We fit driverless transport into the warehouses of one logistics customer, who moves EUR pallets between goods-in and packing. We need an electric pallet truck that runs by itself, and that a worker can also step onto and drive.

1. Volume: 60 trucks a year. Works cost at most €40,000 each without battery; at most €40,000 for all tooling.
2. Load: 2,000 kg, centred 600 mm from the face of the forks. Pallets are 800 x 1,200 mm, entered lengthwise through two openings 227 mm wide and 100 mm high, with a 145 mm block between them.
3. Raise the loaded pallet at least 80 mm clear of the floor within 4 s.
4. Travel at 5 km/h or more with full load, and climb short slopes of 3 %. Stop from full speed within 1.5 m on the level.
5. Size: at most 1,050 mm wide, 2,800 mm long and 2,150 mm high. Turn within a radius of 2.7 m.
6. Mass: at most 1,100 kg with battery, for the customer's mezzanine.
7. Energy: the customer's pool of 24 V, 375 Ah traction batteries, in trays of 621 x 281 x 627 mm, 290 kg each, with red 350 A SB350 connectors. One charge lasts an 8-hour shift. A change takes at most 10 minutes.
8. Rider: up to 120 kg, standing, shielded from knocks at both sides, with a step of at most 200 mm.
9. People walk in the same aisles: ISO 3691-4 applies. The truck takes orders over the site's 2.4 and 5 GHz wireless network.
10. Our staff set routes and safety zones on site. They must reach that equipment standing, in one place.
11. Dry halls, 5 to 35 °C, dusty concrete.

---

## What two tonnes ask of the truck

With a 950 kg truck and a 120 kg rider, 3,070 kg moves. Rolling resistance at 2 % is 0.6 kN, and a 3 % slope adds 0.9 kN.

Forks down, the rollers stand 1,571 mm ahead of the drive wheel and the payload's centre 1,202 mm. The rollers therefore take 19.6 x 1,202 / 1,571 = 15 kN of payload. With up to 2 kN of the truck's own weight, that is at most 8.5 kN per fork as a lift starts.

The lift raises the payload and some 560 kg of load frame, battery and console: 25 kN.

## Where the load stands

| Choice | Taken | Set aside, and why |
|---|---|---|
| Support | Rollers in the fork tips | Forks overhanging from a mast: 2,000 kg x 0.6 m needs an 1,100 kg truck's centre 1.1 m behind the fork face, in a body at most 1.65 m long |
| Drive | One steered wheel, two sprung castors | Two driven wheels: two motors, reducers and brakes for the same 1.5 kN |
| Battery change | Sideways, through a door | Upward: the tray is 627 mm tall, and the console hangs 508 mm above it |
| Tiller and grips | Printed nylon | Injection moulding: one tool at about €20,000 takes half the tooling budget |

The drive frame carries the rider, wheel and pump. The load frame carries forks, battery and console, and rises as a whole. An upper link and a crank on a torque tube form a parallelogram between them, both 180 mm long, so the load frame stays level.

## Lifting heel and tip together

One cylinder of 50 mm bore stands between the frames. It needs 25 kN / 1,963 mm² = 127 bar before friction. The relief valve opens at 180 bar, or 35 kN, so the linkage must survive 1.4 times its rated load. At 6 l/min the 118 mm stroke takes 2.3 s.

The cranks push a rod along each fork, which swings a roller arm down. At the start of a lift the rod carries 8.5 x 125 / 32 = 33 kN. Two 20 mm bushes in its eye then bear 33,000 / (20 x 40) = 41 MPa.

The fork is a 6.35 mm channel with 12.7 mm doublers inside. Its largest moment is 2.5 kN m, 160 mm ahead of the face. With a second moment of area of 62 cm⁴ and the rod's reaction, that makes about 145 MPa in S355.

The 25 mm cross shaft is the tightest piece. Each end takes about 37 kN. Over 20 mm, from the outer bush's middle to the cheek's, that bends it to 490 MPa at rated load, and to about 690 MPa at the relief setting. It is therefore quenched and tempered 42CrMo4, which yields at about 750 MPa in this size. That leaves only 8 % at the relief setting, so its fatigue must be worked out before release, or the shaft made thicker.

## Driving and steering one wheel

The 2.5 kW motor stands still on the steering axis, so its leads don't twist. Spur gears of 22:68 and a bevel pair of 7:39 give 17.2:1. At 2,200 rpm the 250 mm wheel runs at 6.0 km/h.

| Axis | Needed | Given |
|---|---|---|
| Traction, level | 0.6 kN x 0.125 m = 75 N m | 175 N m rated |
| Traction, 3 % slope | 188 N m | 380 N m peak |
| Traction, stopping at 1.1 m/s² with full load | (3.4 - 0.6) kN x 0.125 m = 350 N m | 380 N m peak, to be confirmed at full speed |
| Steering at standstill | 0.6 x 12 kN x 0.1 m / 4 = 180 N m | 190 N m rated, 400 peak |
| Lift | 25 kN before friction | 35 kN |

The first wheel bearing sits inside the wheel, under the tyre's middle. The wheel stands on the axis of the slewing bearing, so its weight doesn't tip that bearing. A separate machined plate sets both gear meshes. It is screwed and dowelled on the deck, because welding would pull its bores out of place.

The 32 N m brake gives 32 x 17.2 / 0.125 = 4.4 kN at the floor.

The castors are sprung, which leaves 6 kN on the unladen drive wheel. One shim comes out of each castor's pack for every 2 mm of tyre wear.

## Sixty a year, with little tooling

| Family | Material | Process, and what it asks |
|---|---|---|
| Both frames, cheeks, lugs | S355; some small pieces S235 | Laser or plasma, welded; bores reamed in line afterwards, through 40 mm tool holes where a side plate is in the way |
| Forks | S355 | Laser and brake; 10 mm inside radius |
| Gear case, roller arms | Ductile iron | Sand casting; 1.5° draft, stock on machined faces |
| Pins | 42CrMo4 | Bar bought quenched and tempered; turned, ground |
| Spur gears, except the C45 steering ring | 16MnCr5 | Hobbed, case-hardened |
| Cowl and its top, dash | ABS | Thermoformed with 3° draft; the first two share a tool |
| Tiller head, neck, grips | PA12 | Powder printing |
| Battery lid, box top | Aluminium 5052 | Laser; a third of steel's mass |

Motors, brake, bevel pair, slewing bearing, cylinder, power pack, castors, scanners and controllers are bought.

## Sharing aisles with people

By itself the truck travels platform first, behind two safety scanners at its rear corners. Each hangs on a post of its own, which the hood around it doesn't touch. Forks first there is no scanner, so speed is held to 0.3 m/s with the horn sounding, and a photocell in each fork tip stops it. A mat under the tread detects the rider.

## Power across a moving gap

Battery current for traction and pump passes the connector, a 250 A fuse, an isolator and two contactors in series. The gap between front plate and battery box grows from 71 mm to about 104 mm as the forks sink, so the harness crosses it in a slack loop and climbs inside the right console post. One hose feeds the cylinder's base, which only tilts by 6°.

## Building and reaching it

Weld and coat the frames, then ream the lugs. Build the drive unit on the bench and hang it under its plate. Add pump and panel, fit the crank, rods and rollers to the load frame, and join the frames with their pins. Then come walls, covers and console. The battery goes in last, before its door is screwed on.

For service the motor cover and cowl come off backward and open up fuses, controllers and pump. For a battery change the plug is pulled, eight screws free the left door, and the tray slides out on acetal strips. Four dowels at that door's corners carry the box's racking load.

## Check against the brief

| Need | Verdict |
|---|---|
| Cost, tooling | Not costed; served by laser-cut frames, printed tiller parts and the shared cowl tool |
| 2,000 kg at 600 mm | To be tested; the cross shaft decides |
| Pallet entry | Met: forks 85 mm high in 100 mm, and 90 to 260 mm from the middle in openings from 72.5 to 299.5 mm |
| 80 mm clear in 4 s | Met by calculation: fork top at 205 mm, so 105 mm clear; 2.3 s |
| 5 km/h, 3 % slope | Met by calculation: 6.0 km/h; the slope needs more than rated torque, so it must be short |
| Stop in 1.5 m | To be tested; with full load on the motor's ramp, below the table, 1.67² / (2 x 1.1) = 1.27 m, which leaves 0.14 s for its response; if the ramp fails from the start, 0.23 m pass in that time, 0.08 m while the brake closes and 1.67² / (2 x 4,400 / 3,070) = 0.97 m on the brake, 1.28 m in all |
| Size | Met: 922 wide (limit 1,050), 1,911 high (2,150), 2,472 long raised and 2,504 lowered (2,800) |
| Turning radius 2.7 m | Met: 2.36 m, forks down |
| 1,100 kg | 950 kg estimated; to be weighed |
| Battery fit | Met: 287 mm between the box's walls for the 281 mm tray, and 10 mm free above it |
| 8-hour shift | To be tested; 80 % of 9 kWh allows 0.9 kW on average, and steady travel with full load takes 0.6 kN x 1.67 m/s = 1.0 kW at the wheel alone, so the customer's duty cycle must be asked for |
| 10-minute change | To be tested |
| Rider | Step met: 173 mm of 200. Steel walls reach 1,205 mm at both sides; knocks to be tested |
| ISO 3691-4, wireless | Forks first and the sliding drive wheel still open, see below; the rest to be tested on site |
| Settings in one place | Reach not shown: computer and safety controller sit in the console, about 1,630 mm up with the forks raised, but the computer's face is 617 mm ahead of the platform, beyond the dash; to be tried on a mock-up. Setting the scanners' zones from there is to be tested |
| Dust, temperature | To be tested; the traction gears run in a closed oil bath, the steering gears in the open |

Weak spots still open: forks first, two photocells don't cover the truck's width, so that end needs a safety scanner, or a risk assessment to ISO 3691-4 that allows 0.3 m/s without one; and a battery that needs about 570 N to draw out at a friction of 0.2, so the trolley should have a puller.

The brake can slide the unladen wheel, at 4.4 kN on 6 kN, and a sliding wheel doesn't steer. So the motor does the stopping, on a ramp of 1.1 m/s² that the safety module checks by the motor's encoder. With a rider but no load, that asks only 1,070 x 1.1 = 1.2 kN of the wheel. Contactors and steering stay live until standstill, 1.67 / 1.1 + 0.14 = 1.7 s at most, and then the brake closes. It closes earlier only if ramp or power fails, and can still slide the wheel then. That is unsolved: it needs a brake with a lower stage for the unladen truck, or a sum that shows that the truck slides and drifts no further than is safe. Down a 3 % slope with full load, the motor's peak gives only (3.0 + 0.6 - 0.9) / 3.07 = 0.9 m/s². There the ramp fails and the brake takes over, on a wheel that then bears 12 kN.

design.py (build123d, millimetres) builds the pieces and their assembly, and ends with product, the parts list, where each made piece names the folder of its shop programs. Part 1 of 5:

FILE: design.py
"""Automated stand-on low-lift pallet truck, 2,000 kg, drawn with its forks raised. y runs from the platform to the fork tips."""
import math
from functools import cache

from build123d import *


T2, T3, T5, T6, T8, T10, T13, T16, T19, T25, T51 = 1.9, 3.04, 4.76, 6.35, 7.94, 9.53, 12.7, 15.88, 19.05, 25.4, 50.8  # stock sheet and plate
HALF = 365  # half the width over the walls
CLEAR = {3: 3.4, 4: 4.5, 5: 5.5, 6: 6.6, 8: 9, 10: 11, 12: 13.5}  # ISO 273 clearance holes
EDGE_BREAK = 0.4  # on the cut edges of the large sheets that a hand meets

# Side walls, pads and handles; outlines are (y, z, corner radius)
WALL_REAR, WALL_R, WALL_FRONT = 2, 140, 722
WALL_IN = HALF - T5
WALL_OUTLINE = [(-10, 150), (150, 150), (170, 220), (660, 220), (WALL_FRONT, 790, 200), (WALL_FRONT, 878, 50), (540, 995, 150), (375, 1190, 45), (135, 1205, 8), (100, 1122, 10), (-10, 1108)]
WALL_EDGE = [(225, 140), (249, 650), (318, 1220)]  # the rear edge, as (x, z)
WALL_STUDS = [(245, 375), (355, 375), (460, 375), (245, 250), (660, 600)]
RIB_Y, RIB_Z, RIB_W, RIB_H = 345, (403, 1010), 76.2, 25.4
SHOULDER_X, SHOULDER_Y, SHOULDER_R = 303, 555, 118
PAD_X, PAD_EDGE = 288, 20
PAD_DRAFT = 3  # the flanks of its notches, along which the mould's halves shut
PAD_OUTLINE = [(26, 868, 24), (215, 868, 120), (350, 930, 120), (425, 1010, 90), (340, 1196, 60), (140, 1208, 24), (108, 1122, 6), (34, 1114, 24)]
HANDLE_D, HANDLE_WALL, HANDLE_TOP = 31.75, 3, 1274
HANDLE_LUG, HANDLE_ANGLE = (9.525, 25.4, 40), 40  # the rear leg stands this far round the wall's curve
HANDLE_FEET, HANDLE_FRONT_Y = (1045, 1110), 208

# Drive frame
SIDE_REAR, SIDE_R, SIDE_END, SKIRT_Z, SIDE_TOP = 7, 136, 221, 60, 400
SIDE_IN = WALL_IN - T8
FLOOR_Z, SILL_TOP, TOE_Y, TOE_TOP = 117, 138, 494, 210
TOE_WING = [(246, TOE_TOP), (272, SIDE_TOP), (SIDE_IN, SIDE_TOP)]
BRACE_OUTLINE = [(270, 180), (470, 180), (470, 345, 15), (270, 290, 15)]
FRONT_Y, COWL_Z, COWL_T = 850, 862, 4
FRONT_FACE, FRONT_LOW, HEAD_Z = FRONT_Y + T13, 235, COWL_Z - COWL_T - T6
HEAD_HALF, HEAD_R, HEAD_CLEAT = SHOULDER_X - 2, 535, (76, 14)  # the head plate lifts out between the shoulders; a cleat's length each way from its screw
HEAD_SCREWS = [(s * x, y) for x, y in ((SIDE_IN - HEAD_CLEAT[0], 735), (80, FRONT_Y - T25 / 2)) for s in (1, -1)]  # in cleats on the chassis sides and the front plate

# Platform
BUFFER_D, BUFFER_H, MAT_T, MAT_RIB, MAT_CELL, PLATFORM_LIP = 40, 40, 8, 2, 48, 125
BUFFERS = [(x, y) for x in (-240, 240) for y in (110, 420)]
PLATFORM_Z, PLATFORM_HALF, PLATFORM_FRONT, ENTRY = FLOOR_Z + BUFFER_H, 338, 478, 217
MAT_OUTLINE = [(ENTRY - 3, 12, 6), (ENTRY - 3, 40, 15), (300, 120, 40), (300, 440, 20)]
PRESENCE_T, PRESENCE_RIM, PRESENCE_WAY = 5, 12, (-150, 300)  # the switch mat lies in a pocket of the tread mat, inside its rim; the way of its lead
SCANNER_WAY, LEAD_X = (162, 136), 333  # the ways of the leads
TOE_WAYS, SHELF_WAY = [(LEAD_X, SCANNER_WAY[1]), (-LEAD_X, SCANNER_WAY[1])], (LEAD_X, TOE_Y + 26)

# Corner housings, right side, in plan
HOOD_LINE = [(239, -2), (263, -48, 28), (478, -99, 50), (416, 166, 28), (368, 182)]
HOOD_Z, GUARD_Z = (163, 322), (88, 120)
HOOD_SCREWS = [(423, -40), (320, -33), (392, 107)]
PILLARS, PILLAR_D = [(286, -12), (375, 80)], 25.4  # they carry the hood, and stand where the truck is in the scanner's view anyway
SCANNER_AT, SCANNER_SCREWS = (396, -16), [(-22, 0), (22, 0)]
SCANNER_POST, SCANNER_REACH, SCANNER_FEET, SCANNER_TOP = (50.8, 19.05), 70, 28, 295  # a post of its own keeps knocks on the hood from the scanner
GUARD_TOP, CARRIER_LOW = GUARD_Z[0] + T13, HOOD_Z[1] - T3 - T10

# Covers
COVER_Y, COVER_R, COVER_T, COVER_HALF, COVER_ANGLE = 480, 650, 4, 300, 25.5
COVER_OUTLINE = [(243, 212), (270, 404), (310, 404), (310, 710), (88, 682, 70), (0, 590, 85)]  # (x, z), the right half
COVER_CENTRE = COVER_Y + COVER_R
COVER_LUGS, COVER_SCREW_RISE = (-22, 22), 42  # degrees round the cover, and height of its screws over the deck
COWL_LOW, COWL_R, COWL_DRAFT = 612, 100, 3
COWL_SEAM, COWL_GAP = 628, 1  # the cowl is parted just behind the tiller's shaft
COWL_SCREWS, COWL_SCREW_Z, COWL_SLEEVE = (-21, 21), 712, 4.3  # degrees round the cowl, just above the motor cover's edge
LEDGE_HALF, LEDGE_Y, LEDGE_Z, LEDGE_R = 128, 512, 884, 22
DASH_WING, DASH_WING_R = (222, 688, 320, FRONT_FACE), 42  # the right wing, in plan
DASH_STEPS = [(772, 996), (818, 1014)]  # the two ledges between the wings, as (y, z)
DASH_TOP, DASH_R = 1041, 24  # the grips pass over it with more than 25 for the fingers, ISO 13854
DASH_PILLARS = [(-271, 790), (271, 790)]
BADGE_D, BADGE_Z, ISOLATOR_AT, ISOLATOR_COLLAR = 66, 727, (-172, 655), 18

# Tiller; head sections are (y, half width, bottom, top, corner radius), neck sections (z, half width, rear, front)
TILLER_Y, TILLER_RANGE, TILLER_JOINT = 700, 70, 1046
TILLER_WAY, TILLER_WALL = (0, TILLER_Y - 52), 3.5
TILLER_HEAD = [(508, 58, 1074, 1160, 22), (545, 61, 1066, 1176, 24), (590, 60, 1054, 1170, 24), (650, 54, 1038, 1135, 24), (705, 48, 1034, 1104, 22), (742, 42, 1038, 1084, 18)]
TILLER_NECK = [(LEDGE_Z + 3, 68, 625, 764), (905, 64, 632, 760), (950, 58, 640, 750), (1000, 50, 638, 744), (TILLER_JOINT, 44, 630, 740)]
GRIP_D, GRIP_ROOT, GRIP_ENDS = 30, 92, [(536, 1142), (600, 1098)]
GRIP_LOOP = [(165, 528, 1122), (214, 548, 1096), (196, 590, 1083), (140, 600, 1091)]
GRIP_BAR, GRIP_SCREW_X = (15.875, 116), 104  # two steel bars through the head carry the grips: diameter and half length
GRIP_SPIGOT, GRIP_PLAY, GRIP_FLOAT = 22, 0.3, 0.5  # a grip's front spigot has this float each way, toward the rear one
BUTTON, THROTTLE_W = (482, 502), 27.6
BUTTON_HINGE, BUTTON_EAR, BUTTON_WEB = (519, 1088), (33.5, 43.5), (540, 1102, 548, 1131)  # the belly button's pivot, its ears in x, and the head's web in (y, z)
BELLY_Z, BELLY_SCREWS, BELLY_DEPTH, BELLY_TIP, BELLY_TRAVEL = 1120, (-12, 12), 16, 516, 4  # its switch
BUTTON_SPRING, BUTTON_SPRING_X, BUTTON_SEAT = (10, 0.9, 36), 40, 512  # its two springs: diameter, wire and free length

# Console
CONSOLE_HALF, CONSOLE_Y, CONSOLE_Z, CONSOLE_R = 395, (941, 1160), (1436, 1797), 35
GASKET_T, GASKET_GAP, DOOR_R, DOOR_RETURN = 5, 3.4, 18, 1000  # the door's locks squeeze its soft foam gasket by a third
DOOR_Y, DOOR_LOW = CONSOLE_Y[0] - GASKET_GAP - T2, CONSOLE_Z[0] - T8 - T2
DOOR_OUTLINE = [(382, 1400), (382, 1717, 4), (210, 1717, 4), (147, 1791, 4)]
SCREEN_Z, SCREEN_BEZEL, SCREEN_RIM, SCREEN_GLASS, SCREEN_BODY = 1635, (276, 188), 8, (234, 150), (256, 168, 42)
CONTROL_Z, CONTROL_PITCH, PANEL_HOLE = 1497, 59, 22.5  # IEC 60947-5-1 hole
LOCKS = [(-330, 1644), (330, 1644)]
LENS_OUTLINE = [(203, 1753, 3), (221, 1727, 4), (364, 1727, 12), (364, 1753, 12)]
STOP_AT, SIDE_LAMP_AT, MARKER_AT = (1015, 1497), (1095, 1736), (966, 1500)
SPOT_AT, SPOT_OVAL, SPOT_DEPTH, SPOT_BACK, SPOT_WAY = (-336, 950, 1863), (160, 96), 60, 45, (-330, 1050)
NAVIGATOR_AT, ANTENNA_AT = (228, 1090), (28, 1090)
POST, POST_WALL, POST_TOP = 44.45, T5, 1760

# Load frame
PAYLOAD, LOAD_CENTRE = 2000, 600  # kg, and from the fork face
LIFT, FACE_Y, BOX_REAR, BOX_TOP, BOX_LOW = 120, 1240, 892, 948, 153  # the gap to the drive frame stays over 25, for fingers
BACK_Y, BOX_FLOOR, BACK_TOP = 934, 285, 890
BOX_IN = HALF - T6
HINGE = (60, 7, 16, 36)  # the lid's torque hinges: size, leaf, barrel, pitch of the screws
LID_HINGE, LID_HALF, LID_EARS, HINGE_X = (1195, BOX_TOP + T3 + HINGE[2] / 2), 278, 958, 240
FORK_W, FORK_H, FORK_L, FORK_X, FORK_TOP = 170, 52, 1150, 175, 85 + LIFT  # for EN 13698 pallets
FORK_HEEL, FORK_R, TIP_L, TIP_R, SKID_H, OPENING = 1040, 10, 85, 60, 30, (106, 1975)
TIP_Y = FACE_Y + FORK_L

# Lift linkage, as (y, z) with the forks raised
CRANK_AT, CRANK_ARM, CRANK_ANGLE, CRANK_THROW, THROW_ANGLE = (960, 225), 180, 35, 57.5, -1
ROLLER_D, ROLLER_W, ROLLER_PITCH, ROLLER_ARM, ARM_THROW, ARM_THROW_ANGLE = 85, 70, 96, 125, 34, 48
GROUND_CLEARANCE, ARM_HUB, EYE_R = 20, 16, 15  # under the lowered forks; radius of the arm's hub, and of the eyes at the rod's pin
ARM_AT = (2084, GROUND_CLEARANCE + ARM_HUB + LIFT)
ARM_HALF, ARM_INSIDE, ARM_LUG, ARM_STOCK = 63.5, 48.5, (28.5, 46), 2.5  # the faces that fit are milled, and are cast with this stock
TUBE_D, HUB_HEAD, HUB_SPIGOT, HUB_SEAT, CRANK_GAP = 63.5, 10, 35, 28, 34
CHEEK_GAP, CHEEK_R = 4, 60  # the inner cheek's arch over the torque tube
SHIM, END_PLAY, BUSH_FLANGE = 2, 0.5, 1.5  # shim rings of 0 to 4 mm, picked at assembly, take up the error of the weldments and leave this play a side
TOOL_HOLE = 40  # the line reamer's bar reaches the lugs through the side plates
ROD_D, ROD_DROP, ROD_START, EYE_L = 31.75, 9, 70, 75
CYLINDER_Y, CYLINDER_Z, PORT_RISE, LUG_GAP = (FRONT_FACE + BACK_Y) / 2, (310, 735), 86, 32
LINK_AT, LINK_X, LINK_GAP = (CYLINDER_Y, 815), 58, 162
PIN_PLAY, OVERSIZE, LEAD_IN = 0.03, 0.02, 0.5  # off a running pin; a ball bearing's interference in its housing, twice that on a taper bearing; chamfer of a seat
DOWEL_SEAT, DOWEL_SLIP, DOWEL_FLOAT = 7.97, 8.03, 1  # an 8 m6 dowel is driven into the first and slides in the second; its float each way in a slot
JOURNAL = 20.012  # m5, under the inner ring of a 6004 or a 6204
BATTERY, BATTERY_Y = (621, 281, 627), 1090  # DIN 43535 tray, 3 PzS 375
SLIDE_W, SLIDE_Y, SLIDE_SCREWS, SLIDE_SINK = 40, 100, [(x, 0) for x in (-260, 0, 260)], 1  # the battery is drawn out to the left on two slides
BATTERY_STOP_L, BATTERY_STOP_Z, SEAT_X = 240, (340, 730), LID_HALF + 3  # the stops at its ends, and the inner edge of the posts' seats
HATCH_STEP, HATCH_LOW, HATCH_GAP = 1005, 252, 1  # the battery door's lower edge
# The door is the box's left shear wall: dowels at its four corners take the racking load, and two rows of screws hold it on them
DOOR_SILL, HATCH_ROWS = (990, 38.1), (BOX_FLOOR - T6 - T25 / 2, BOX_TOP - T19 / 2)  # the sill's rear end and height; the rows in the sill and in the post's seat
SILL_SCREWS, SEAT_SCREWS = [[(start + k * pitch, z) for k in range(4)] for start, pitch, z in zip((1045, 1008), (48, 60), HATCH_ROWS)]
SILL_DOWELS, SEAT_DOWELS, HATCH_DOWEL = [(y, HATCH_ROWS[0]) for y in (1020, 1214)], [(y, HATCH_ROWS[1]) for y in (964, 1206)], 24
HATCH_SCREWS, HATCH_DOWELS = SILL_SCREWS + SEAT_SCREWS, SILL_DOWELS + SEAT_DOWELS

# Drive unit, about the steering axis
STEER_Y, STEER_RANGE, WHEEL_D, WHEEL_W, WHEEL_BOLTS = 670, 90, 250, 100, 78
AXLE_Z = WHEEL_D / 2
SPUR_M, SPUR_TEETH, BEVEL_TEETH, BEVEL_M = 2, (22, 68), (7, 39), 3.5
OFFSET = SPUR_M * sum(SPUR_TEETH) / 2
RING_M, RING_TEETH, RING_H, STEER_RATIO = 3, (20, 100), 20, 40
CASE_LOW, CASE_FLOOR, CASE_TOP, CASE_LOBES, CASE_ROOM = 256, 265, 298, [(0, 0, 80), (86, 0, 89)], [(0, 0, 59), (OFFSET, 0, 73)]
# Over the side cover the case's neck flares out to the walls of the spur room; its sections are (z, half width, flare away from the wheel)
CASE_NECK_R, CASE_NECK = 33, [(AXLE_Z + 45, 56, 0), (AXLE_Z + 99, 65, 0), (AXLE_Z + 109, 69, 4), (CASE_FLOOR - 3, 82, 40)]
CASE_STOCK = 3  # on the faces that are machined
CHAMBER_D, CHAMBER_BORE, CHAMBER_X, COVER_SCREWS = 172, 146, (54, 63, 124), 159
NOSE_D, NOSE_X, NOSE_SHOULDER, TAPER_BEARING = 94, -13, (15, 33), (40, 68, 19, 14.5)  # ISO 355 32008
BALL_6204, BALL_6004, SPUR_Z = (20, 47, 14), (20, 42, 12), (271, 291)  # ISO 15
PINION_TAPER, PINION_SHOULDER = (25, 47, 15, 11.5), (213, 243)  # ISO 355 32005, back to back on the shoulder of the sleeve
SLEEVE_D, SLEEVE_Z, SLEEVE_FLANGE, SLEEVE_SEAT, SLEEVE_SHIM = 55, (200, 269), 92, 263, 0.46  # the shim under the sleeve's flange sets the pinion's mounting distance
SHAFT_NUT, SPUR_HUB, SPUR_RECESS = (25, 38, 7), 38, (42, 3)  # DIN 981 KM5
LID_T = 15  # ground on both faces
RING_Z = CASE_TOP + LID_T
SLEW_Z, SLEW_H, SLEW_CIRCLES = RING_Z + RING_H, 32, (139, 217)
SLEW_TOP = SLEW_Z + SLEW_H
SLEW_SEAT, SEAT_FACING = 242, 1.5  # the slewing bearing's seat is faced in the drive plate
PLATE_LOW = SLEW_TOP - SEAT_FACING
PLATE_TOP = PLATE_LOW + T16
PLATE_SHIM = 0.91  # under each of its screws, picked at assembly, so that the machined plate lies flat on the welded deck
DECK_TOP = PLATE_LOW - PLATE_SHIM
DECK_LOW = DECK_TOP - T16
PLATE_OUTLINE = [(-180, 530, 15), (-60, 503, 60), (60, 503, 60), (172, 560, 15), (172, 836, 15), (-250, 836, 15), (-250, 595, 15)]
PLATE_CIRCLE, PLATE_ANGLES, PLATE_LEFT, PLATE_DOWELS = 296, (-30, 30, 70, 110, 270), [(-228, 660), (-228, 790)], [(150, 670), (-232, 625)]
MOTOR_D, MOTOR_H, MOTOR_SCREWS, BRAKE_H, BRAKE_SCREWS = 156, 235, 175, 55, 132
STEER_ANGLES, STEER_SCREWS = (162, 205.2), 92
STOP_D, STOP_L, STOP_R, OVERRUN = 31.75, 49, 171, 3  # the case's lid meets a stop this many degrees past the range
CASTOR_AT, CASTOR_D, CASTOR_TRAIL, CASTOR_H, CASTOR_PLATE, CASTOR_HOLES = (250, 595), 125, 32, 175, (135, 110), (105, 80)
CASTOR_CROWN, CASTOR_SHIMS = 146, 6  # a shim comes out of each pack for every 2 mm that the drive tyre loses
SHELF_Z = CASTOR_H + CASTOR_SHIMS * T2
PACK_AT, PACK_Z = (250, 778), 610

# Electrical panel on the drive frame's front plate: (x, z, width, height, depth)
PANEL, PANEL_SCREWS = (-348, 442, -100, 842), [(x, z) for x in (-338, -110) for z in (452, 814)]
PANEL_UNITS = {"Traction controller": (-270, 735, 116, 170, 70), "Main contactor": (-148, 795, 50, 66, 60), "Second contactor": (-148, 715, 50, 66, 60), "Branch fuses": (-148, 650, 50, 30, 30),
               "Main fuse": (-290, 600, 76, 30, 30), "Steering controller": (-165, 585, 90, 70, 45), "Horn": (-160, 490, 60, 60, 36)}
FRONT_UNITS = {"Safety module": (0, 500, 110, 70, 45)}  # on the front plate itself
BOARD_AT, BOARD, BOARD_SCREWS = (-285, 510), (110, 80), [(x, y) for x in (-50, 50) for y in (-35, 35)]
BUS_SOCKETS = [(34.5, -31), (30, 3), (31, -19), (48, 10), (48, -10)]  # console, angle sensor, traction controller, steering controller, safety module
BOARD_TERMINALS = [*[(-36 + 18 * k, y) for y, count in ((31, 5), (-31, 4)) for k in range(count)], *BUS_SOCKETS]
ENTRY_HOLES, ENTRY_HOLE = [(-295, 412), (295, 412)], (-45, -22, 45, 22, 20)
DECK_WAYS = [(-325, 800), (325, 800)]
PALLET_SENSORS = [(-312, 220), (312, 220)]
TIP_SENSOR_Z = FORK_TOP - T6 - SKID_H / 2

SIDEWAYS, ACROSS = Plane.YZ, Plane.XZ  # sketches in (y, z), and in (x, z) with the normal toward the platform
CUT, KEEP = Mode.SUBTRACT, Mode.INTERSECT


def polar(r, angle, about=(0, 0)):
    return about[0] + r * math.cos(math.radians(angle)), about[1] + r * math.sin(math.radians(angle))


def circle_of(r, count, start=0, about=(0, 0)):
    return [polar(r, start + 360 * k / count, about) for k in range(count)]


def mirrored(half):
    """A whole outline from its right half."""
    return [*half, *[(-p[0], *p[1:]) for p in reversed(half) if p[0]]]


def rectangle(x0, y0, x1, y1, r=0):
    return [(x0, y0, r), (x1, y0, r), (x1, y1, r), (x0, y1, r)]


def edges_through(points, closed=False):
    """Lines from corner to corner, with an arc at each corner that has a radius."""
    at, turns = [Vector(p[0], p[1]) for p in points], []
    for k, p in enumerate(points):
        if len(p) < 3 or not p[2] or not (closed or 0 < k < len(at) - 1):
            turns.append((at[k], None, at[k]))
            continue
        a, b = (at[k - 1] - at[k]).normalized(), (at[(k + 1) % len(at)] - at[k]).normalized()
        half = math.acos(a.dot(b)) / 2
        leg, rise = p[2] / math.tan(half), p[2] / math.sin(half) - p[2]
        turns.append((at[k] + a * leg, at[k] + (a + b).normalized() * rise, at[k] + b * leg))
    edges = []
    for k, (start, middle, end) in enumerate(turns):
        if middle is not None:
            edges.append(Edge.make_three_point_arc(start, middle, end))
        onward = turns[(k + 1) % len(at)][0]
        if (closed or k < len(at) - 1) and (onward - end).length > 1e-6:
            edges.append(Edge.make_line(end, onward))
    return edges


def outline(points):
    return Face(Wire(edges_through(points, closed=True)))


def beside(points, gap, closed=False):
    """The same corners, moved to the left of their way by gap."""
    at, out = [Vector(p[0], p[1]) for p in points], []
    for k, p in enumerate(points):
        a = (at[k] - at[k - 1] if closed or k else at[1] - at[0]).normalized()
        b = (at[(k + 1) % len(at)] - at[k]).normalized() if closed or k < len(at) - 1 else a
        moved = at[k] + Vector(-a.Y - b.Y, a.X + b.X) * (gap / (1 + a.dot(b)))
        out.append((moved.X, moved.Y, max(p[2] - math.copysign(1, a.cross(b).Z) * gap, 0) if len(p) > 2 and p[2] else 0))
    return out


def strip(points, t):
    """The section of a bent sheet: points give one face, and the metal lies to its left."""
    return outline([*points, *reversed(beside(points, t))])


def around(*circles):
    """The taut outline round circles (x, y, r), given anticlockwise."""
    ways = []
    for a, b in zip(circles, [*circles[1:], circles[0]]):
        ways.append(math.degrees(math.atan2(b[1] - a[1], b[0] - a[0]) - math.acos((a[2] - b[2]) / math.dist(a[:2], b[:2]))))
    edges = []
    for k, c in enumerate(circles):
        onward, start, sweep = circles[(k + 1) % len(circles)], ways[k - 1], (ways[k] - ways[k - 1]) % 360
        if c[2]:
            edges.append(Edge.make_three_point_arc(*[polar(c[2], start + sweep * f, c) for f in (0, 0.5, 1)]))
        edges.append(Edge.make_line(polar(c[2], ways[k], c), polar(onward[2], ways[k], onward)))
    return Face(Wire(edges))


def oblong(spot, toward, d, travel):
    """A slot in which a pin of that diameter can move by travel each way, on the line to another spot."""
    way = (Vector(toward) - Vector(spot)).normalized() * travel
    return around(*[(spot[0] + s * way.X, spot[1] + s * way.Y, d / 2) for s in (-1, 1)])


def slab(shape, low, high, plane=Plane.XY, mode=Mode.ADD):
    """Extrudes an outline that lies on the plane from low to high."""
    face = outline(shape) if isinstance(shape, list) else shape
    extrude(plane.offset(low) * face, amount=high - low, dir=plane.z_dir, mode=mode)


def rounds(d, spots, low, high, plane=Plane.XY, mode=Mode.ADD):
    discs = [Face(Wire.make_circle(d / 2, Plane(plane.from_local_coords((x, y, low)), plane.x_dir, plane.z_dir))) for x, y in spots]
    extrude(discs, amount=high - low, dir=plane.z_dir, mode=mode)


def holes(d, spots, low=-2000, high=2000, plane=Plane.XY):
    rounds(d, spots, low, high, plane, CUT)


def mouth(d, z, way, spot=(0, 0), plane=Plane.XY):
    """The lead-in chamfer of a bore that opens at z, toward +z or -z."""
    turn([(0, z), (d / 2 + LEAD_IN, z), (d / 2, z - way * LEAD_IN), (0, z - way * LEAD_IN)], Plane(plane.from_local_coords((*spot, 0)), plane.x_dir, plane.z_dir), CUT)


def seats(d, spots, low, high):
    """Reamed holes for pins and bushes, with a lead-in at each end."""
    holes(d, spots)
    for spot in spots:
        mouth(d, low, -1, spot)
        mouth(d, high, 1, spot)


def countersinks(d, spots, top, plane=Plane.XY, deeper=0):
    """For ISO 10642 screws of that size."""
    with Locations(*[Location(plane) * Pos(x, y, top) for x, y in spots]):
        CounterSinkHole(CLEAR[d] / 2, 1.12 * d + deeper, depth=T16, counter_sink_angle=90)


def turn(profile, plane=Plane.XY, mode=Mode.ADD):
    """Revolves (radius, height, corner radius) points about the plane's normal."""
    revolve(plane * (Plane.XZ * outline(profile)), Axis(plane.origin, plane.z_dir), mode=mode)


def block(x0, y0, z0, x1, y1, z1, r=0, mode=Mode.ADD):
    slab(rectangle(x0, y0, x1, y1, r), z0, z1, mode=mode)


def curved_sheet(line, t, *trims):
    """An upright sheet along a line in plan, trimmed by solids, with its edges square to its faces."""
    skin = Shell([Face.extrude(edge, (0, 0, 1400)) for edge in edges_through(line)])
    for trim in trims:
        skin = Shell(skin.cut(trim).faces())
    inward = skin.faces().filter_by(GeomType.CYLINDER)[0]
    to_centre = inward.axis_of_rotation.position - inward.center()
    return Solid.thicken(skin, math.copysign(t, inward.normal_at().dot(Vector(to_centre.X, to_centre.Y))))


def all_but(points, plane):
    """What lies outside an outline, seen square to the plane."""
    frame = Face(Wire(edges_through(rectangle(-1500, -100, 1500, 1500), True)), [Wire(edges_through(points, True))])
    return Solid.extrude(plane.offset(-1500) * frame, plane.z_dir * 3000)


def deburred(blank, t):
    """A cut sheet with its outline broken on both faces."""
    with BuildPart() as sheet:
        add(blank)
        skins = [face for face in sheet.faces() if 2 * face.area > t * face.outer_wire().length]
        rims = [edge for face in skins for edge in face.outer_wire().edges()]
        chamfer([edge for edge in rims if rims.count(edge) == 1], EDGE_BREAK)
    return sheet.part


def other_hand(part):
    with BuildPart() as left:
        add(part.mirror(Plane.YZ))
    return left.part


# ---------------------------------------------------------------- walls, platform, housings and covers
def wall_blank():
    rear = Face(Wire([Edge.make_three_point_arc(*WALL_EDGE), *edges_through([WALL_EDGE[2], (0, WALL_EDGE[2][1]), (0, WALL_EDGE[0][1]), WALL_EDGE[0]])]))
    line = [(HALF - WALL_R, WALL_REAR), (HALF, WALL_REAR, WALL_R), (HALF, WALL_FRONT + 10)]
    sheet = curved_sheet(line, T5, all_but(WALL_OUTLINE, SIDEWAYS), Solid.extrude(ACROSS.offset(10) * rear, (0, WALL_R, 0)))
    with BuildPart() as wall:
        add(sheet)
    return wall.part


@cache
def make_wall_right():
    return deburred(wall_blank(), T5)


def make_wall_left():
    return other_hand(make_wall_right())


def make_wall_rib():  # the stitch welds along it aren't drawn
    with BuildPart() as rib:
        block(-RIB_H / 2, -RIB_W / 2, 0, RIB_H / 2, RIB_W / 2, RIB_Z[1] - RIB_Z[0], 4)
        block(2 - RIB_H / 2, 2 - RIB_W / 2, 0, RIB_H / 2 - 2, RIB_W / 2 - 2, RIB_Z[1] - RIB_Z[0], 2, CUT)
    return rib.part


def make_shoulder():
    with BuildPart() as shoulder:
        slab(strip([(FRONT_FACE, COWL_Z), (SHOULDER_Y, COWL_Z, SHOULDER_R + T2), (SHOULDER_Y, SIDE_TOP + 3)], T2), 0, WALL_IN - SHOULDER_X, SIDEWAYS)
    return shoulder.part


WALL_CENTRE = (HALF - WALL_R, WALL_REAR + WALL_R)
LUG_R = math.sqrt((WALL_R - T5) ** 2 - (HANDLE_LUG[1] / 2) ** 2) - HANDLE_LUG[0] / 2  # the rear lug lies flat in the wall's curve
HANDLE_LEGS = [polar(LUG_R - HANDLE_LUG[0] / 2 - HANDLE_D / 2, -HANDLE_ANGLE, WALL_CENTRE), (WALL_IN - HANDLE_LUG[1] - HANDLE_D / 2, HANDLE_FRONT_Y)]
HANDLE_SPAN = math.dist(*HANDLE_LEGS)
HANDLE_R = HANDLE_SPAN / 2
HANDLE_LINE = [(0, HANDLE_FEET[0]), (0, HANDLE_TOP, HANDLE_R), (HANDLE_SPAN, HANDLE_TOP, HANDLE_R), (HANDLE_SPAN, HANDLE_FEET[1])]


def make_handle():
    with BuildPart() as handle:
        with BuildSketch(Plane.XY.offset(HANDLE_FEET[0])):
            Circle(HANDLE_D / 2)
            Circle(HANDLE_D / 2 - HANDLE_WALL, mode=CUT)
        sweep(path=ACROSS * Wire(edges_through(HANDLE_LINE)))
    return handle.part


def make_handle_lug():
    with BuildPart() as lug:
        Box(*HANDLE_LUG)
    return lug.part


def pad_room():
    """The room inside the wall, clear of its rib and of the handle's legs."""
    slope, crest, half, leg = math.tan(math.radians(PAD_DRAFT)), WALL_IN - RIB_H - 1, RIB_W / 2 + 3, HANDLE_D / 2 + 1
    root = half + slope * (HALF - crest)
    with BuildPart() as room:
        slab([(200, WALL_REAR + T5 + 0.2), (WALL_IN, WALL_REAR + T5 + 0.2, WALL_R - T5), (WALL_IN, 600), (200, 600)], 800, 1300)
        slab([(crest, RIB_Y - half), (HALF, RIB_Y - root), (HALF, RIB_Y + root), (crest, RIB_Y + half)], 800, RIB_Z[1] + 4, mode=CUT)
        for (x, y), foot, way in zip(HANDLE_LEGS, HANDLE_FEET, (-20, 0)):
            slab(around((x, y, leg), (*polar(90, way, (x, y)), 62 if way else leg + 90 * slope)), foot - 3, 1300, mode=CUT)
    return room.part


@cache
def make_pad_right():
    room = pad_room()
    with BuildPart() as pad:
        slab(PAD_OUTLINE, PAD_X, HALF + 20, SIDEWAYS)
        fillet(pad.faces().sort_by(Axis.X)[0].edges(), PAD_EDGE)
        add(room, mode=KEEP)
    return pad.part


def make_pad_left():
    return other_hand(make_pad_right())


def chassis_side_blank():
    with BuildPart() as side:
        slab(strip([(SIDE_END, SIDE_REAR), (WALL_IN, SIDE_REAR, SIDE_R), (WALL_IN, FRONT_FACE)], T8), SKIRT_Z, HEAD_Z + T6)
        slab([(0, SIDE_TOP), (SHOULDER_Y + 8, SIDE_TOP, 10), (SHOULDER_Y + 8, HEAD_Z + T6, SHOULDER_R - 6), (FRONT_FACE, HEAD_Z + T6), (FRONT_FACE, 900), (0, 900)], 200, 400, SIDEWAYS, CUT)
        holes(CLEAR[8] + 1, WALL_STUDS, plane=SIDEWAYS)
        holes(16, [SCANNER_WAY], plane=SIDEWAYS)
        holes(TOOL_HOLE, [FRAME_PIN, LINK_PIN], plane=SIDEWAYS)
    return side.part


@cache
def make_chassis_side_right():
    return deburred(chassis_side_blank(), T8)


def make_chassis_side_left():
    return other_hand(make_chassis_side_right())


def make_side_brace():
    with BuildPart() as brace:
        slab(BRACE_OUTLINE, 0, T8)
    return brace.part


def sill_blank():
    with BuildPart() as sill:
        block(-SIDE_END, SKIRT_Z, 0, SIDE_END, SILL_TOP, T8)
    return sill.part


def make_sill():
    return deburred(sill_blank(), T8)


def toe_plate_blank():
    with BuildPart() as toe:
        slab(mirrored([(SIDE_IN, SKIRT_Z), *reversed(TOE_WING)]), 0, T6)
        holes(20, TOE_WAYS)
    return toe.part


def make_toe_plate():
    return deburred(toe_plate_blank(), T6)


def make_platform():
    plan = mirrored([(ENTRY, -10), (ENTRY, 30, 4), (PLATFORM_HALF, 30, 105), (PLATFORM_HALF, PLATFORM_FRONT, 10)])
    with BuildPart() as platform:
        slab(strip([(PLATFORM_FRONT, T6), (-4, T6, T6 + 8), (-4, PLATFORM_LIP - PLATFORM_Z)], T6), -HALF, HALF, SIDEWAYS)
        slab(plan, -50, T6, mode=KEEP)
        countersinks(8, BUFFERS, T6)
        holes(12, [PRESENCE_WAY])
    return platform.part


def make_mat():
    """Rubber with a basket-weave tread."""
    (_, rear, _), (narrow, neck, _), (wide_x, flare, _), (_, front, _) = MAT_OUTLINE
    ribs = []
    for i in range(-6, 6):
        for j in range(9):
            x, y, long, wide = (i + 0.5) * MAT_CELL, 42 + j * (MAT_CELL - 2), MAT_CELL / 2 - 3, 3
            for step in (-15, 0, 15):
                rib = rectangle(x - long, y + step - wide, x + long, y + step + wide) if (i + j) % 2 else rectangle(x + step - wide, y - long, x + step + wide, y + long)
                if all(rear + 6 < v < front - 6 and abs(u) + 9 < min(wide_x, narrow + max(v - neck, 0) * (wide_x - narrow) / (flare - neck)) for u, v, _ in rib):
                    ribs.append(Plane.XY.offset(MAT_T) * outline(rib))
    with BuildPart() as mat:
        slab(mirrored(MAT_OUTLINE), 0, MAT_T)
        extrude(ribs, amount=MAT_RIB, dir=(0, 0, 1))
        slab(beside(mirrored(MAT_OUTLINE), PRESENCE_RIM, closed=True), 0, PRESENCE_T, mode=CUT)
    return mat.part


def make_presence_mat():
    with BuildPart() as mat:
        slab(beside(mirrored(MAT_OUTLINE), PRESENCE_RIM + 1, closed=True), 0, PRESENCE_T)
    return mat.part


def hood_band(height):
    with BuildPart() as band:
        slab(strip(HOOD_LINE, T3), -height / 2, height / 2)
    return band.part


def make_hood_band():
    return hood_band(HOOD_Z[1] - T3 - HOOD_Z[0])


def make_guard_rim():
    return hood_band(GUARD_Z[1] - GUARD_TOP)


def corner_plate(inset, rear, x, r, t):
    """A plate in the housing's outline, cut to the truck's rounded corner."""
    slab([*beside(HOOD_LINE, inset), (340, 182), (225, 40)], -t / 2, t / 2)
    slab([(200, rear), (x, rear, r), (x, 300), (200, 300)], -t, t, mode=CUT)


def make_hood_top():
    with BuildPart() as top:
        corner_plate(0, WALL_REAR - 1.5, HALF + 1.5, WALL_R + 1.5, T3)
        holes(CLEAR[6], HOOD_SCREWS)
    return top.part


SCANNER_TURN = math.degrees(math.atan2(WALL_CENTRE[1] - SCANNER_AT[1], WALL_CENTRE[0] - SCANNER_AT[0])) - 90  # its post stands between it and the truck's corner
POST_FEET = [(s * SCANNER_FEET / 2, SCANNER_REACH) for s in (-1, 1)]


def make_guard_plate():
    with BuildPart() as guard:
        corner_plate(0, SIDE_REAR, WALL_IN, SIDE_R, T13)
        holes(CLEAR[12], PILLARS)
        holes(CLEAR[8], [polar(x, SCANNER_TURN, polar(y, SCANNER_TURN + 90, SCANNER_AT)) for x, y in POST_FEET])
    return guard.part


def make_hood_carrier():
    with BuildPart() as carrier:
        corner_plate(T3 + 7, WALL_REAR - 3, HALF + 3, WALL_R + 3, T10)
        block(200, -100, -T10, 266, 100, T10, mode=CUT)
        block(300, 156, -T10, 500, 300, T10, mode=CUT)
        holes(6, HOOD_SCREWS)
    return carrier.part


def make_scanner_post():
    wide, thick = SCANNER_POST
    with BuildPart() as post:
        block(-wide / 2, SCANNER_REACH - thick / 2, GUARD_TOP, wide / 2, SCANNER_REACH + thick / 2, SCANNER_TOP)
        holes(8, POST_FEET, GUARD_TOP, GUARD_TOP + 20)
    return post.part


def make_scanner_carrier():
    with BuildPart() as carrier:
        block(-34, -22, 0, 34, SCANNER_REACH + SCANNER_POST[1] / 2, T6, 6)
        countersinks(5, SCANNER_SCREWS, T6)
    return carrier.part


COVER_APEX = COVER_CENTRE - COVER_R / math.cos(math.radians(COVER_ANGLE))
COVER_LINE = [(x, COVER_APEX + abs(x) * math.tan(math.radians(COVER_ANGLE)), COVER_R) for x in (-COVER_HALF, 0, COVER_HALF)]


COVER_SEATS = [Plane((*polar(COVER_R - COVER_T - 0.1, a - 90, (0, COVER_CENTRE)), DECK_TOP + COVER_SCREW_RISE), x_dir=polar(1, a), z_dir=polar(1, a - 90)) for a in COVER_LUGS]


def make_motor_cover():
    sheet = curved_sheet(COVER_LINE, COVER_T, all_but(mirrored(COVER_OUTLINE), ACROSS))
    with BuildPart() as cover:
        add(sheet)
        for seat in COVER_SEATS:
            holes(9.5, [(0, 0)], -5, 10, seat)
    return cover.part


def drafted(plan, low, high, edge, inset, below=0):
    """A formed boss with drafted sides and a rounded top edge, smaller all round by inset."""
    slope = math.tan(math.radians(COWL_DRAFT))
    with BuildPart() as boss:
        loft([Plane.XY.offset(z) * outline(beside(plan, inset + slope * (z - low), closed=True)) for z in (low - below, high - inset)], ruled=True)
        fillet(boss.faces().sort_by(Axis.Z)[-1].edges(), edge - inset)
    return boss.part


@cache
def cowl_body(inset, low=COWL_LOW):
    slope, foot = math.tan(math.radians(COWL_DRAFT)), COVER_R - COVER_T - 1
    profile = [(0, low), (foot - inset + slope * (COWL_LOW - low), low), (foot - inset - slope * (COWL_Z - inset - COWL_LOW), COWL_Z - inset, COWL_R - inset), (0, COWL_Z - inset)]
    ledge = drafted(rectangle(-LEDGE_HALF, LEDGE_Y, LEDGE_HALF, 771, 70), 760, LEDGE_Z, LEDGE_R, inset)
    with BuildPart() as body:
        turn(profile, Plane((0, COVER_CENTRE, 0), x_dir=(0, 1, 0), z_dir=(0, 0, 1)))
        dome = body.part
        add(ledge)
        fillet(new_edges(dome, ledge, combined=body.part), 6 + inset)
    return body.part


BADGE_PLANE = Plane((0, COVER_Y + COVER_T + 1 + (BADGE_Z - COWL_LOW) * math.tan(math.radians(COWL_DRAFT)), BADGE_Z), x_dir=(1, 0, 0), z_dir=(0, *polar(1, 180 - COWL_DRAFT)))


COWL_INSIDE = COVER_R - COVER_T - 1 - COWL_T - (COWL_SCREW_Z - COWL_LOW) * math.tan(math.radians(COWL_DRAFT))
COWL_SEATS = [Plane((*polar(COWL_INSIDE - 0.15, a - 90, (0, COVER_CENTRE)), COWL_SCREW_Z), x_dir=polar(math.copysign(1, a), a), z_dir=(*polar(1, a - 90), math.tan(math.radians(COWL_DRAFT)))) for a in COWL_SCREWS]


def cowl_shell(rear, front):
    outside, inside = cowl_body(0), cowl_body(COWL_T, COWL_LOW - 5)
    with BuildPart() as shell:
        add(outside)
        add(inside, mode=CUT)
        block(-COVER_HALF, rear, COWL_LOW, COVER_HALF, front, 900, mode=KEEP)
    return shell.part


def make_cowl():
    """With the motor cover off and its own two screws out it draws off backward, and lays open fuses, contactors, controllers, power pack and brake."""
    shell = cowl_shell(400, COWL_SEAM - COWL_GAP)
    with BuildPart() as cowl:
        add(shell)
        holes(10, [(0, 0)], -10, 10, BADGE_PLANE)
        for seat in COWL_SEATS:
            holes(9.5, [(0, 0)], -5, 10, seat)
    return cowl.part


def make_cowl_top():
    """It stays on the head plate with tiller and isolator. For a change of motor they lift off as one, by four screws under the dash."""
    shell = cowl_shell(COWL_SEAM, FRONT_FACE)
    with BuildPart() as top:
        add(shell)
        holes(25, [(0, TILLER_Y)])
        holes(12, [TILLER_WAY])
        holes(2 * ISOLATOR_COLLAR + 1, [ISOLATOR_AT])  # the collar passes through, and is clamped on the steel
        holes(CLEAR[6], DASH_PILLARS)
        holes(20, HEAD_SCREWS)
    return top.part


def dash_body(inset, below=0):
    """Two wings, and a stepped shelf between them."""
    (x0, y0, x1, y1), ((rear, lip), (riser, top)), foot, slope = DASH_WING, DASH_STEPS, COWL_Z + 0.4, math.tan(math.radians(COWL_DRAFT))
    back, low = FRONT_FACE - 4, foot - below
    section = [(back + slope * below, low - inset), (back - slope * (top - foot), top, 10), (riser + slope * (top - lip), top, 10), (riser, lip, 4), (rear + slope * (lip - foot), lip, 12), (rear - slope * below, low - inset)]
    wings = [drafted(rectangle(left, y0, left + x1 - x0, y1, DASH_WING_R), foot, DASH_TOP, DASH_R, inset, below) for left in (x0, -x1)]
    with BuildPart() as body:
        slab(beside(section, inset, closed=True), -(x0 + x1) / 2, (x0 + x1) / 2, SIDEWAYS)
        add(wings)
    return body.part


def make_dash():
    outside, inside = dash_body(0), dash_body(COWL_T)
    with BuildPart() as dash:
        add(outside)
        add(inside, mode=CUT)
        holes(CLEAR[6], DASH_PILLARS)
    return dash.part


BADGE_PROFILE = [(0, -6), (4.45, -6), (4.95, -5.5), (4.95, 0), (BADGE_D / 2, 0), (BADGE_D / 2, 3), (BADGE_D / 2 - 3, 6), (BADGE_D / 2 - 6, 6), (BADGE_D / 2 - 6, 4), (0, 4)]


def make_badge():
    with BuildPart() as badge:
        turn(BADGE_PROFILE)
    return badge.part


# ---------------------------------------------------------------- tiller
def head_body(inset):
    rows = [(y + (-1 if k == 0 else -inset if k == len(TILLER_HEAD) - 1 else 0) * bool(inset), *rest) for k, (y, *rest) in enumerate(TILLER_HEAD)]
    return Solid.make_loft([ACROSS.offset(-y) * outline(rectangle(inset - w, low + inset, w - inset, top - inset, r - inset)).outer_wire() for y, w, low, top, r in rows])


def neck_body(inset):
    rows = [(z - (1 if k == 0 else inset if k == len(TILLER_NECK) - 1 else 0) * bool(inset), *rest) for k, (z, *rest) in enumerate(TILLER_NECK)]
    return Solid.make_loft([Plane.XY.offset(z) * outline(rectangle(inset - w, rear + inset, w - inset, front - inset, 0.8 * w - inset)).outer_wire() for z, w, rear, front in rows])


DISPLAY_PLANE = Plane((0, 548, 1169), x_dir=(1, 0, 0), z_dir=(0, *polar(1, 102)))
TILLER_PINS, THROTTLE_WAY = (944, 1068), (555, 1142)
NECK_PLUG_Y = 637  # a domed plug shuts the hole that the neck's pin is driven through
PIN_PLANE, TILLER_PIN_PLANE = [Plane((0, y, 0), x_dir=polar(1, 135), z_dir=polar(1, 45)) for y in (0, TILLER_Y)]


def make_tiller_neck():
    with BuildPart() as neck:
        add(neck_body(0))
        add(neck_body(TILLER_WALL), mode=CUT)
        rounds(36, [(0, TILLER_Y)], TILLER_NECK[0][0], TILLER_JOINT - 2)  # hub
        holes(20.3, [(0, TILLER_Y)])
        holes(14, [(0, TILLER_Y - 38)], TILLER_JOINT - 10, TILLER_JOINT + 1)
        rounds(14, [(0, TILLER_PINS[0])], -NECK_PLUG_Y - 6, -NECK_PLUG_Y, ACROSS)
        holes(8, [(0, TILLER_PINS[0])], -NECK_PLUG_Y - 8, -NECK_PLUG_Y, ACROSS)
        holes(6, [(0, TILLER_PINS[0])], plane=ACROSS)  # right through, so that the pin can be driven out
    return neck.part


def spring_guides(y):
    """Two spigots that enter the belly button's springs."""
    rounds(BUTTON_SPRING[0] - 2 * BUTTON_SPRING[1] - 0.6, [(s * BUTTON_SPRING_X, BELLY_Z) for s in (1, -1)], -y - 5, -y, ACROSS)


def make_tiller_head():
    with BuildPart() as room:
        add(head_body(TILLER_WALL))
        block(-70, 600, 1000, 70, 750, TILLER_JOINT + 5, mode=CUT)
        slab(rectangle(-70, -44, 70, 44), -TILLER_WALL, 30, DISPLAY_PLANE, CUT)
    with BuildPart() as head:
        add(head_body(0))
        add(room.part, mode=CUT)
        rounds(56, [(0, TILLER_Y)], TILLER_JOINT, 1084)  # socket for the shaft
        block(-50, 626, 1000, 50, 750, TILLER_JOINT, 20, CUT)
        for x in (-64, 46):
            rounds(34, GRIP_ENDS, x, x + 18, SIDEWAYS)
        slab(rectangle(*BUTTON_WEB), -58, 58, SIDEWAYS)  # it carries the belly button's switch and springs
        spring_guides(BUTTON_WEB[0] - 5)
        for x in (BUTTON_EAR[1] + 0.5, -BUTTON_EAR[1] - 10.5):
            rounds(14, [BUTTON_HINGE], x, x + 10, SIDEWAYS)
        holes(6, [BUTTON_HINGE], plane=SIDEWAYS)
        holes(2.3, [(x, BELLY_Z) for x in BELLY_SCREWS], -BUTTON_WEB[2], -BUTTON_WEB[0], ACROSS)
        holes(6, [(0, BELLY_Z)], -BUTTON_WEB[2], -BUTTON_WEB[0], ACROSS)
        slab(rectangle(-42, -32, 42, 32, 12), -14, 0, DISPLAY_PLANE)
        slab(rectangle(-52, -40, 52, 40, 14), 0, 30, DISPLAY_PLANE, CUT)
        slab(rectangle(-30, -20, 30, 20, 6), -20, 0, DISPLAY_PLANE, CUT)
        holes(GRIP_SPIGOT + GRIP_PLAY, GRIP_ENDS[:1], plane=SIDEWAYS)
        slab(oblong(GRIP_ENDS[1], GRIP_ENDS[0], GRIP_SPIGOT + GRIP_PLAY, GRIP_FLOAT), -GRIP_ROOT, GRIP_ROOT, SIDEWAYS, CUT)
        holes(5, [THROTTLE_WAY], plane=SIDEWAYS)
        holes(20.3, [(0, TILLER_Y)], 1000, 1090)
        holes(14, [(0, TILLER_Y - 38)], TILLER_JOINT - 1, TILLER_JOINT + 16)
        holes(6, [(0, TILLER_PINS[1])], -70, 70, TILLER_PIN_PLANE)
    return head.part


@cache
def make_grip_right():  # a piece of its own, screwed on the two bars
    ends = [(GRIP_ROOT, *end) for end in GRIP_ENDS]
    with BuildPart() as grip:
        with BuildSketch(Plane(ends[0], z_dir=(1, 0, 0))):
            Circle(GRIP_D / 2)
        sweep(path=Edge.make_spline([ends[0], *GRIP_LOOP, ends[1]], [(1, 0, 0), (-1, 0, 0)]))
        rounds(GRIP_D, GRIP_ENDS[1:], 64, GRIP_ROOT, SIDEWAYS)
        rounds(GRIP_SPIGOT, GRIP_ENDS, 46, GRIP_ROOT, SIDEWAYS)
        holes(GRIP_BAR[0] + 0.3, GRIP_ENDS, 46, GRIP_BAR[1] + 0.5, SIDEWAYS)
        for y, z in GRIP_ENDS:
            holes(CLEAR[4], [(GRIP_SCREW_X, y)], z - GRIP_D / 2, z)
            holes(8, [(GRIP_SCREW_X, y)], z - GRIP_D / 2 - 5, z - GRIP_D / 2 + 4)
    return grip.part


def make_grip_left():
    return other_hand(make_grip_right())


def make_grip_bar():
    d, half = GRIP_BAR
    with BuildPart() as bar:
        chamfered_bar(d, -half, half)
        holes(4, [(0, s * GRIP_SCREW_X) for s in (1, -1)], plane=ACROSS)
    return bar.part


BUTTON_RIM = Vector(BUTTON_HINGE[0] - TILLER_HEAD[0][0], TILLER_HEAD[0][3] - BUTTON_HINGE[1])
BUTTON_SWING = math.degrees(math.asin((BUTTON_HINGE[0] - BUTTON[1]) / BUTTON_RIM.length) - math.atan2(BUTTON_RIM.X, BUTTON_RIM.Y))

def make_belly_button():
    """It turns on two pins. At rest the tails of its ears lie under the head's web; pressed, its rim meets the head."""
    (_, w, low, top, r), (y, z), (_, web_low, web_end, _) = TILLER_HEAD[0], BUTTON_HINGE, BUTTON_WEB
    floor = BUTTON[0] + 9
    with BuildPart() as button:
        slab(rectangle(-w - 2, low + 6, w + 2, top, r), -BUTTON[1], -BUTTON[0], ACROSS)
        fillet(button.faces().sort_by(Axis.Y)[0].edges(), 16)
        slab(rectangle(4 - w, low + 12, w - 4, top - 6, r - 6), -BUTTON[1], -floor, ACROSS, CUT)
        rounds(14, [(0, BELLY_Z)], -BELLY_TIP, -floor, ACROSS)
        rounds(BUTTON_SPRING[0] + 1, [(s * BUTTON_SPRING_X, BELLY_Z) for s in (1, -1)], -BUTTON_SEAT, -floor, ACROSS)
        spring_guides(BUTTON_SEAT)
        ear = [(floor, z), (y - 14, z), (y - 7, z - 7, 6), (y + 7, z - 7, 6), (web_end, web_low - 8, 2), (web_end, web_low), (floor, web_low)]
        for x in (BUTTON_EAR[0], -BUTTON_EAR[1]):
            slab(ear, x, x + BUTTON_EAR[1] - BUTTON_EAR[0], SIDEWAYS)
        holes(6.4, [BUTTON_HINGE], -BUTTON_EAR[1], BUTTON_EAR[1], SIDEWAYS)
    return button.part


def make_button_spring():
    with BuildPart() as spring:
        turn(rectangle(BUTTON_SPRING[0] / 2 - BUTTON_SPRING[1], 0, BUTTON_SPRING[0] / 2, BUTTON_WEB[0] - BUTTON_SEAT))
    return spring.part


def make_tiller_display():
    with BuildPart() as display:
        block(-50, -38, 0, 50, 38, 14, 13)
        fillet(display.faces().sort_by(Axis.Z)[-1].edges(), 6)
        block(-29.5, -19.5, -12, 29.5, 19.5, 0, 6)
        block(-30, -4, 13.5, 30, 24, 14, 3, CUT)
        rounds(13, [(x, -19) for x in (-26, 0, 26)], 13, 15.5)
    return display.part


def make_throttle():
    with BuildPart() as throttle:
        slab(around((0, 0, 21), (4, 20, 9)), 0, THROTTLE_W)
        fillet(throttle.edges().filter_by(Axis.Z, reverse=True), 3)
        holes(22.4, [(0, 0)])
        holes(4, [(0, THROTTLE_W / 2)], 0, 21, ACROSS)
    return throttle.part


# ---------------------------------------------------------------- console
CASE_OUTLINE = rectangle(-CONSOLE_HALF, CONSOLE_Z[0], CONSOLE_HALF, CONSOLE_Z[1], CONSOLE_R)
CONTROLS = [(k * CONTROL_PITCH, CONTROL_Z) for k in range(-2, 3)]
POST_X = BOX_IN - POST / 2
POST_Y, POST_LOW = CONSOLE_Y[1] + POST / 2, BOX_TOP + T10
CONSOLE_BOLTS, POST_HOLES, POST_WAY = (1490, 1685), (790, 1600), (0, 8)  # heights; the leads climb the right post, in front of its rivet nuts
POST_FOOT, FOOT_SCREWS = (HALF - POST_X, 53), [(0, -38), (0, 38)]  # half its size
DOOR_SCREWS = [(x, DOOR_RETURN - 13) for x in (-240, -80, 80, 240)]
LIGHT_AT, LIGHT_BOARD, LIGHT_SCREWS = (282, 1740), (196, 24), [(-92, 0), (92, 0)]
NAVIGATOR_SCREWS = [(-30, 0), (30, 0)]
SPOT_FOOT, SPOT_JAW, SPOT_SCREWS = (SPOT_AT[0] + 6, SPOT_AT[1] + SPOT_BACK), 22, [(-10, 0), (10, 0)]
# What the console holds: (x, z, width, height, depth)
CONSOLE_UNITS = {"Computer": (-175, 1630, 180, 130, 60), "Safety controller": (170, 1635, 130, 110, 90), "Converter": (170, 1505, 110, 60, 45), "Radio": (-175, 1505, 90, 60, 30),
                 "Terminal strip": (20, 1595, 70, 40, 36)}


def ears(x, z, w, *_):
    return [(x - w / 2 - 9, z), (x + w / 2 + 9, z)]


def make_console_band():
    with BuildPart() as band:
        slab(strip([(0.15, CONSOLE_Z[0]), *CASE_OUTLINE[1:], CASE_OUTLINE[0], (-0.15, CONSOLE_Z[0])], T2), T5 - CONSOLE_Y[1], -CONSOLE_Y[0] - T3, ACROSS)
        holes(PANEL_HOLE, [STOP_AT, SIDE_LAMP_AT], plane=SIDEWAYS)
        holes(12.3, [MARKER_AT], plane=SIDEWAYS)
        holes(CLEAR[5], [(SPOT_FOOT[0] + x, SPOT_FOOT[1]) for x, _ in SPOT_SCREWS], 1700, 1900)
        holes(12.3, [ANTENNA_AT, NAVIGATOR_AT, SPOT_WAY], 1700, 1900)
        holes(CLEAR[5], [(NAVIGATOR_AT[0] + x, NAVIGATOR_AT[1] + y) for x, y in NAVIGATOR_SCREWS], 1700, 1900)
    return band.part


def console_back_blank():
    with BuildPart() as back:
        slab(CASE_OUTLINE, 0, T5)
        holes(CLEAR[8], [(s * POST_X, z) for s in (-1, 1) for z in CONSOLE_BOLTS])
        holes(24, [(POST_X, POST_HOLES[1])])
        holes(4, [spot for unit in CONSOLE_UNITS.values() for spot in ears(*unit)])
    return back.part


def make_console_back():
    return deburred(console_back_blank(), T5)


DOORWAY = [(355, 1458, 10), (355, 1620, 6), (312, 1620, 6), (312, 1668, 6), (355, 1668, 6), (355, 1700, 10), (190, 1700, 10), (135, 1770, 10)]


def console_bezel_blank():
    with BuildPart() as bezel:
        slab(CASE_OUTLINE, 0, T3)
        slab(mirrored(DOORWAY), 0, T3, mode=CUT)
        for s in (-1, 1):
            slab([(s * x, z, r) for x, z, r in LENS_OUTLINE], 0, T3, mode=CUT)
            holes(4.2, [(s * LIGHT_AT[0] + x, LIGHT_AT[1]) for x, _ in LIGHT_SCREWS])
        holes(CLEAR[8], LOCKS)
    return bezel.part


def make_console_bezel():
    return deburred(console_bezel_blank(), T3)


def make_door_gasket():
    with BuildPart() as gasket:
        slab(mirrored([(376, 1448, 6), (376, 1712, 6), (200, 1712, 6), (143, 1785, 6)]), 0, GASKET_T)
        slab(mirrored(DOORWAY), 0, GASKET_T, mode=CUT)
        holes(12.3, LOCKS)
    return gasket.part


def console_door_blank():
    with BuildPart() as door:
        slab(strip([(DOOR_Y, CONSOLE_Z[1]), (DOOR_Y, DOOR_LOW, DOOR_R + T2), (DOOR_RETURN, DOOR_LOW)], T2), -CONSOLE_HALF, CONSOLE_HALF, SIDEWAYS)
        slab(mirrored(DOOR_OUTLINE), -1000, -900, ACROSS, KEEP)
        slab(rectangle(-SCREEN_BODY[0] / 2 - 0.5, SCREEN_Z - SCREEN_BODY[1] / 2 - 0.5, SCREEN_BODY[0] / 2 + 0.5, SCREEN_Z + SCREEN_BODY[1] / 2 + 0.5, 2), -1000, -900, ACROSS, CUT)
        holes(PANEL_HOLE, CONTROLS, plane=ACROSS)
        holes(12.3, LOCKS, plane=ACROSS)
        holes(CLEAR[6], DOOR_SCREWS, DOOR_LOW - 1, DOOR_LOW + 5)
    return door.part


def make_console_door():
    return deburred(console_door_blank(), T2)


def make_door_bar():
    with BuildPart() as bar:
        block(-260, DOOR_RETURN - 26, 0, 260, DOOR_RETURN, T8, 3)
        holes(6, DOOR_SCREWS)
    return bar.part


def make_light_lens():
    with BuildPart() as lens:
        slab(beside(LENS_OUTLINE, 0.15, closed=True), -3, 3)
    return lens.part


SCREEN_SCREWS = [(x, z) for x in (-112, 112) for z in (-50, 50)]


def make_screen():
    (w, h), (gw, gh), (bw, bh, deep) = SCREEN_BEZEL, SCREEN_GLASS, SCREEN_BODY
    with BuildPart() as screen:
        block(-w / 2, -h / 2, 0, w / 2, h / 2, 6, 4)
        chamfer(screen.faces().sort_by(Axis.Z)[-1].edges(), 1.5)
        block(SCREEN_RIM - w / 2, SCREEN_RIM - h / 2, 5.5, w / 2 - SCREEN_RIM, h / 2 - SCREEN_RIM, 6, 2, CUT)
        block(-gw / 2, -gh / 2, 4, gw / 2, gh / 2, 6, mode=CUT)
        block(-bw / 2, -bh / 2, -deep, bw / 2, bh / 2, 0, 3)
        holes(4, SCREEN_SCREWS, -deep, 10 - deep)
    return screen.part


def make_screen_glass():
    with BuildPart() as glass:
        block(1.2 - SCREEN_GLASS[0] / 2, 1.2 - SCREEN_GLASS[1] / 2, 4, SCREEN_GLASS[0] / 2 - 1.2, SCREEN_GLASS[1] / 2 - 1.2, 5.5)
    return glass.part


SPOT_LENSES, SPOT_PIVOT = [(-34, 0), (34, 0)], (6, -SPOT_OVAL[1] / 2 - 2, -SPOT_BACK)


def make_spot_lamp():
    a, b = SPOT_OVAL[0] / 2, SPOT_OVAL[1] / 2
    with BuildPart() as lamp:
        for z, f in ((0, 1), (-18, 1), (-42, 0.88), (-SPOT_DEPTH, 0.62)):
            with BuildSketch(Plane.XY.offset(z)):
                Ellipse(a * f, b * f)
        loft(ruled=True)
        holes(62, SPOT_LENSES, -5, 1)
        slab(around((-SPOT_PIVOT[2], SPOT_PIVOT[1], 8), (-SPOT_PIVOT[2], -30, 12)), SPOT_PIVOT[0] - SPOT_JAW, SPOT_PIVOT[0] + SPOT_JAW, Plane((0, 0, 0), (0, 0, -1), (1, 0, 0)))
        holes(CLEAR[6], [(SPOT_PIVOT[1], SPOT_PIVOT[2])], plane=SIDEWAYS)
    return lamp.part


def make_spot_lens():
    with BuildPart() as lens:
        turn([(0, -5), (31, -5), (31, 0), (16, 6, 40), (0, 6)])
    return lens.part


RIVET_SEATS = [Location(ACROSS.offset(POST / 2)) * Pos(0, z) for z in CONSOLE_BOLTS]


def square_tube(low, high):
    block(-POST / 2, -POST / 2, low, POST / 2, POST / 2, high, 6)
    block(POST_WALL - POST / 2, POST_WALL - POST / 2, low, POST / 2 - POST_WALL, POST / 2 - POST_WALL, high, 6 - POST_WALL, CUT)


def make_post():
    with BuildPart() as post:
        square_tube(POST_LOW, POST_TOP)
        holes(24, [(0, POST_HOLES[1])], 0, POST, ACROSS)
        for seat in RIVET_SEATS:
            turn([(0, 0), (7, 0), (5.5, -1.5), (5.5, -POST_WALL - 1), (0, -POST_WALL - 1)], Plane(seat), CUT)
    return post.part


def make_post_foot():
    with BuildPart() as foot:
        block(-POST_FOOT[0], -POST_FOOT[1], 0, *POST_FOOT, T10, 6)
        holes(CLEAR[10], FOOT_SCREWS)
        holes(24, [POST_WAY])
    return foot.part


LID_SCREWS = [(s * (BOX_IN - T25 / 2), y) for s in (1, -1) for y in (980, 1110)]


def post_seat():
    """It bridges the battery from the box's back to its front."""
    block(SEAT_X, BACK_Y + T13, -T19 / 2, BOX_IN, FACE_Y - T6, T19 / 2)
    holes(8, LID_SCREWS[:2])
    holes(10, [(POST_X + x, POST_Y + y) for x, y in FOOT_SCREWS])
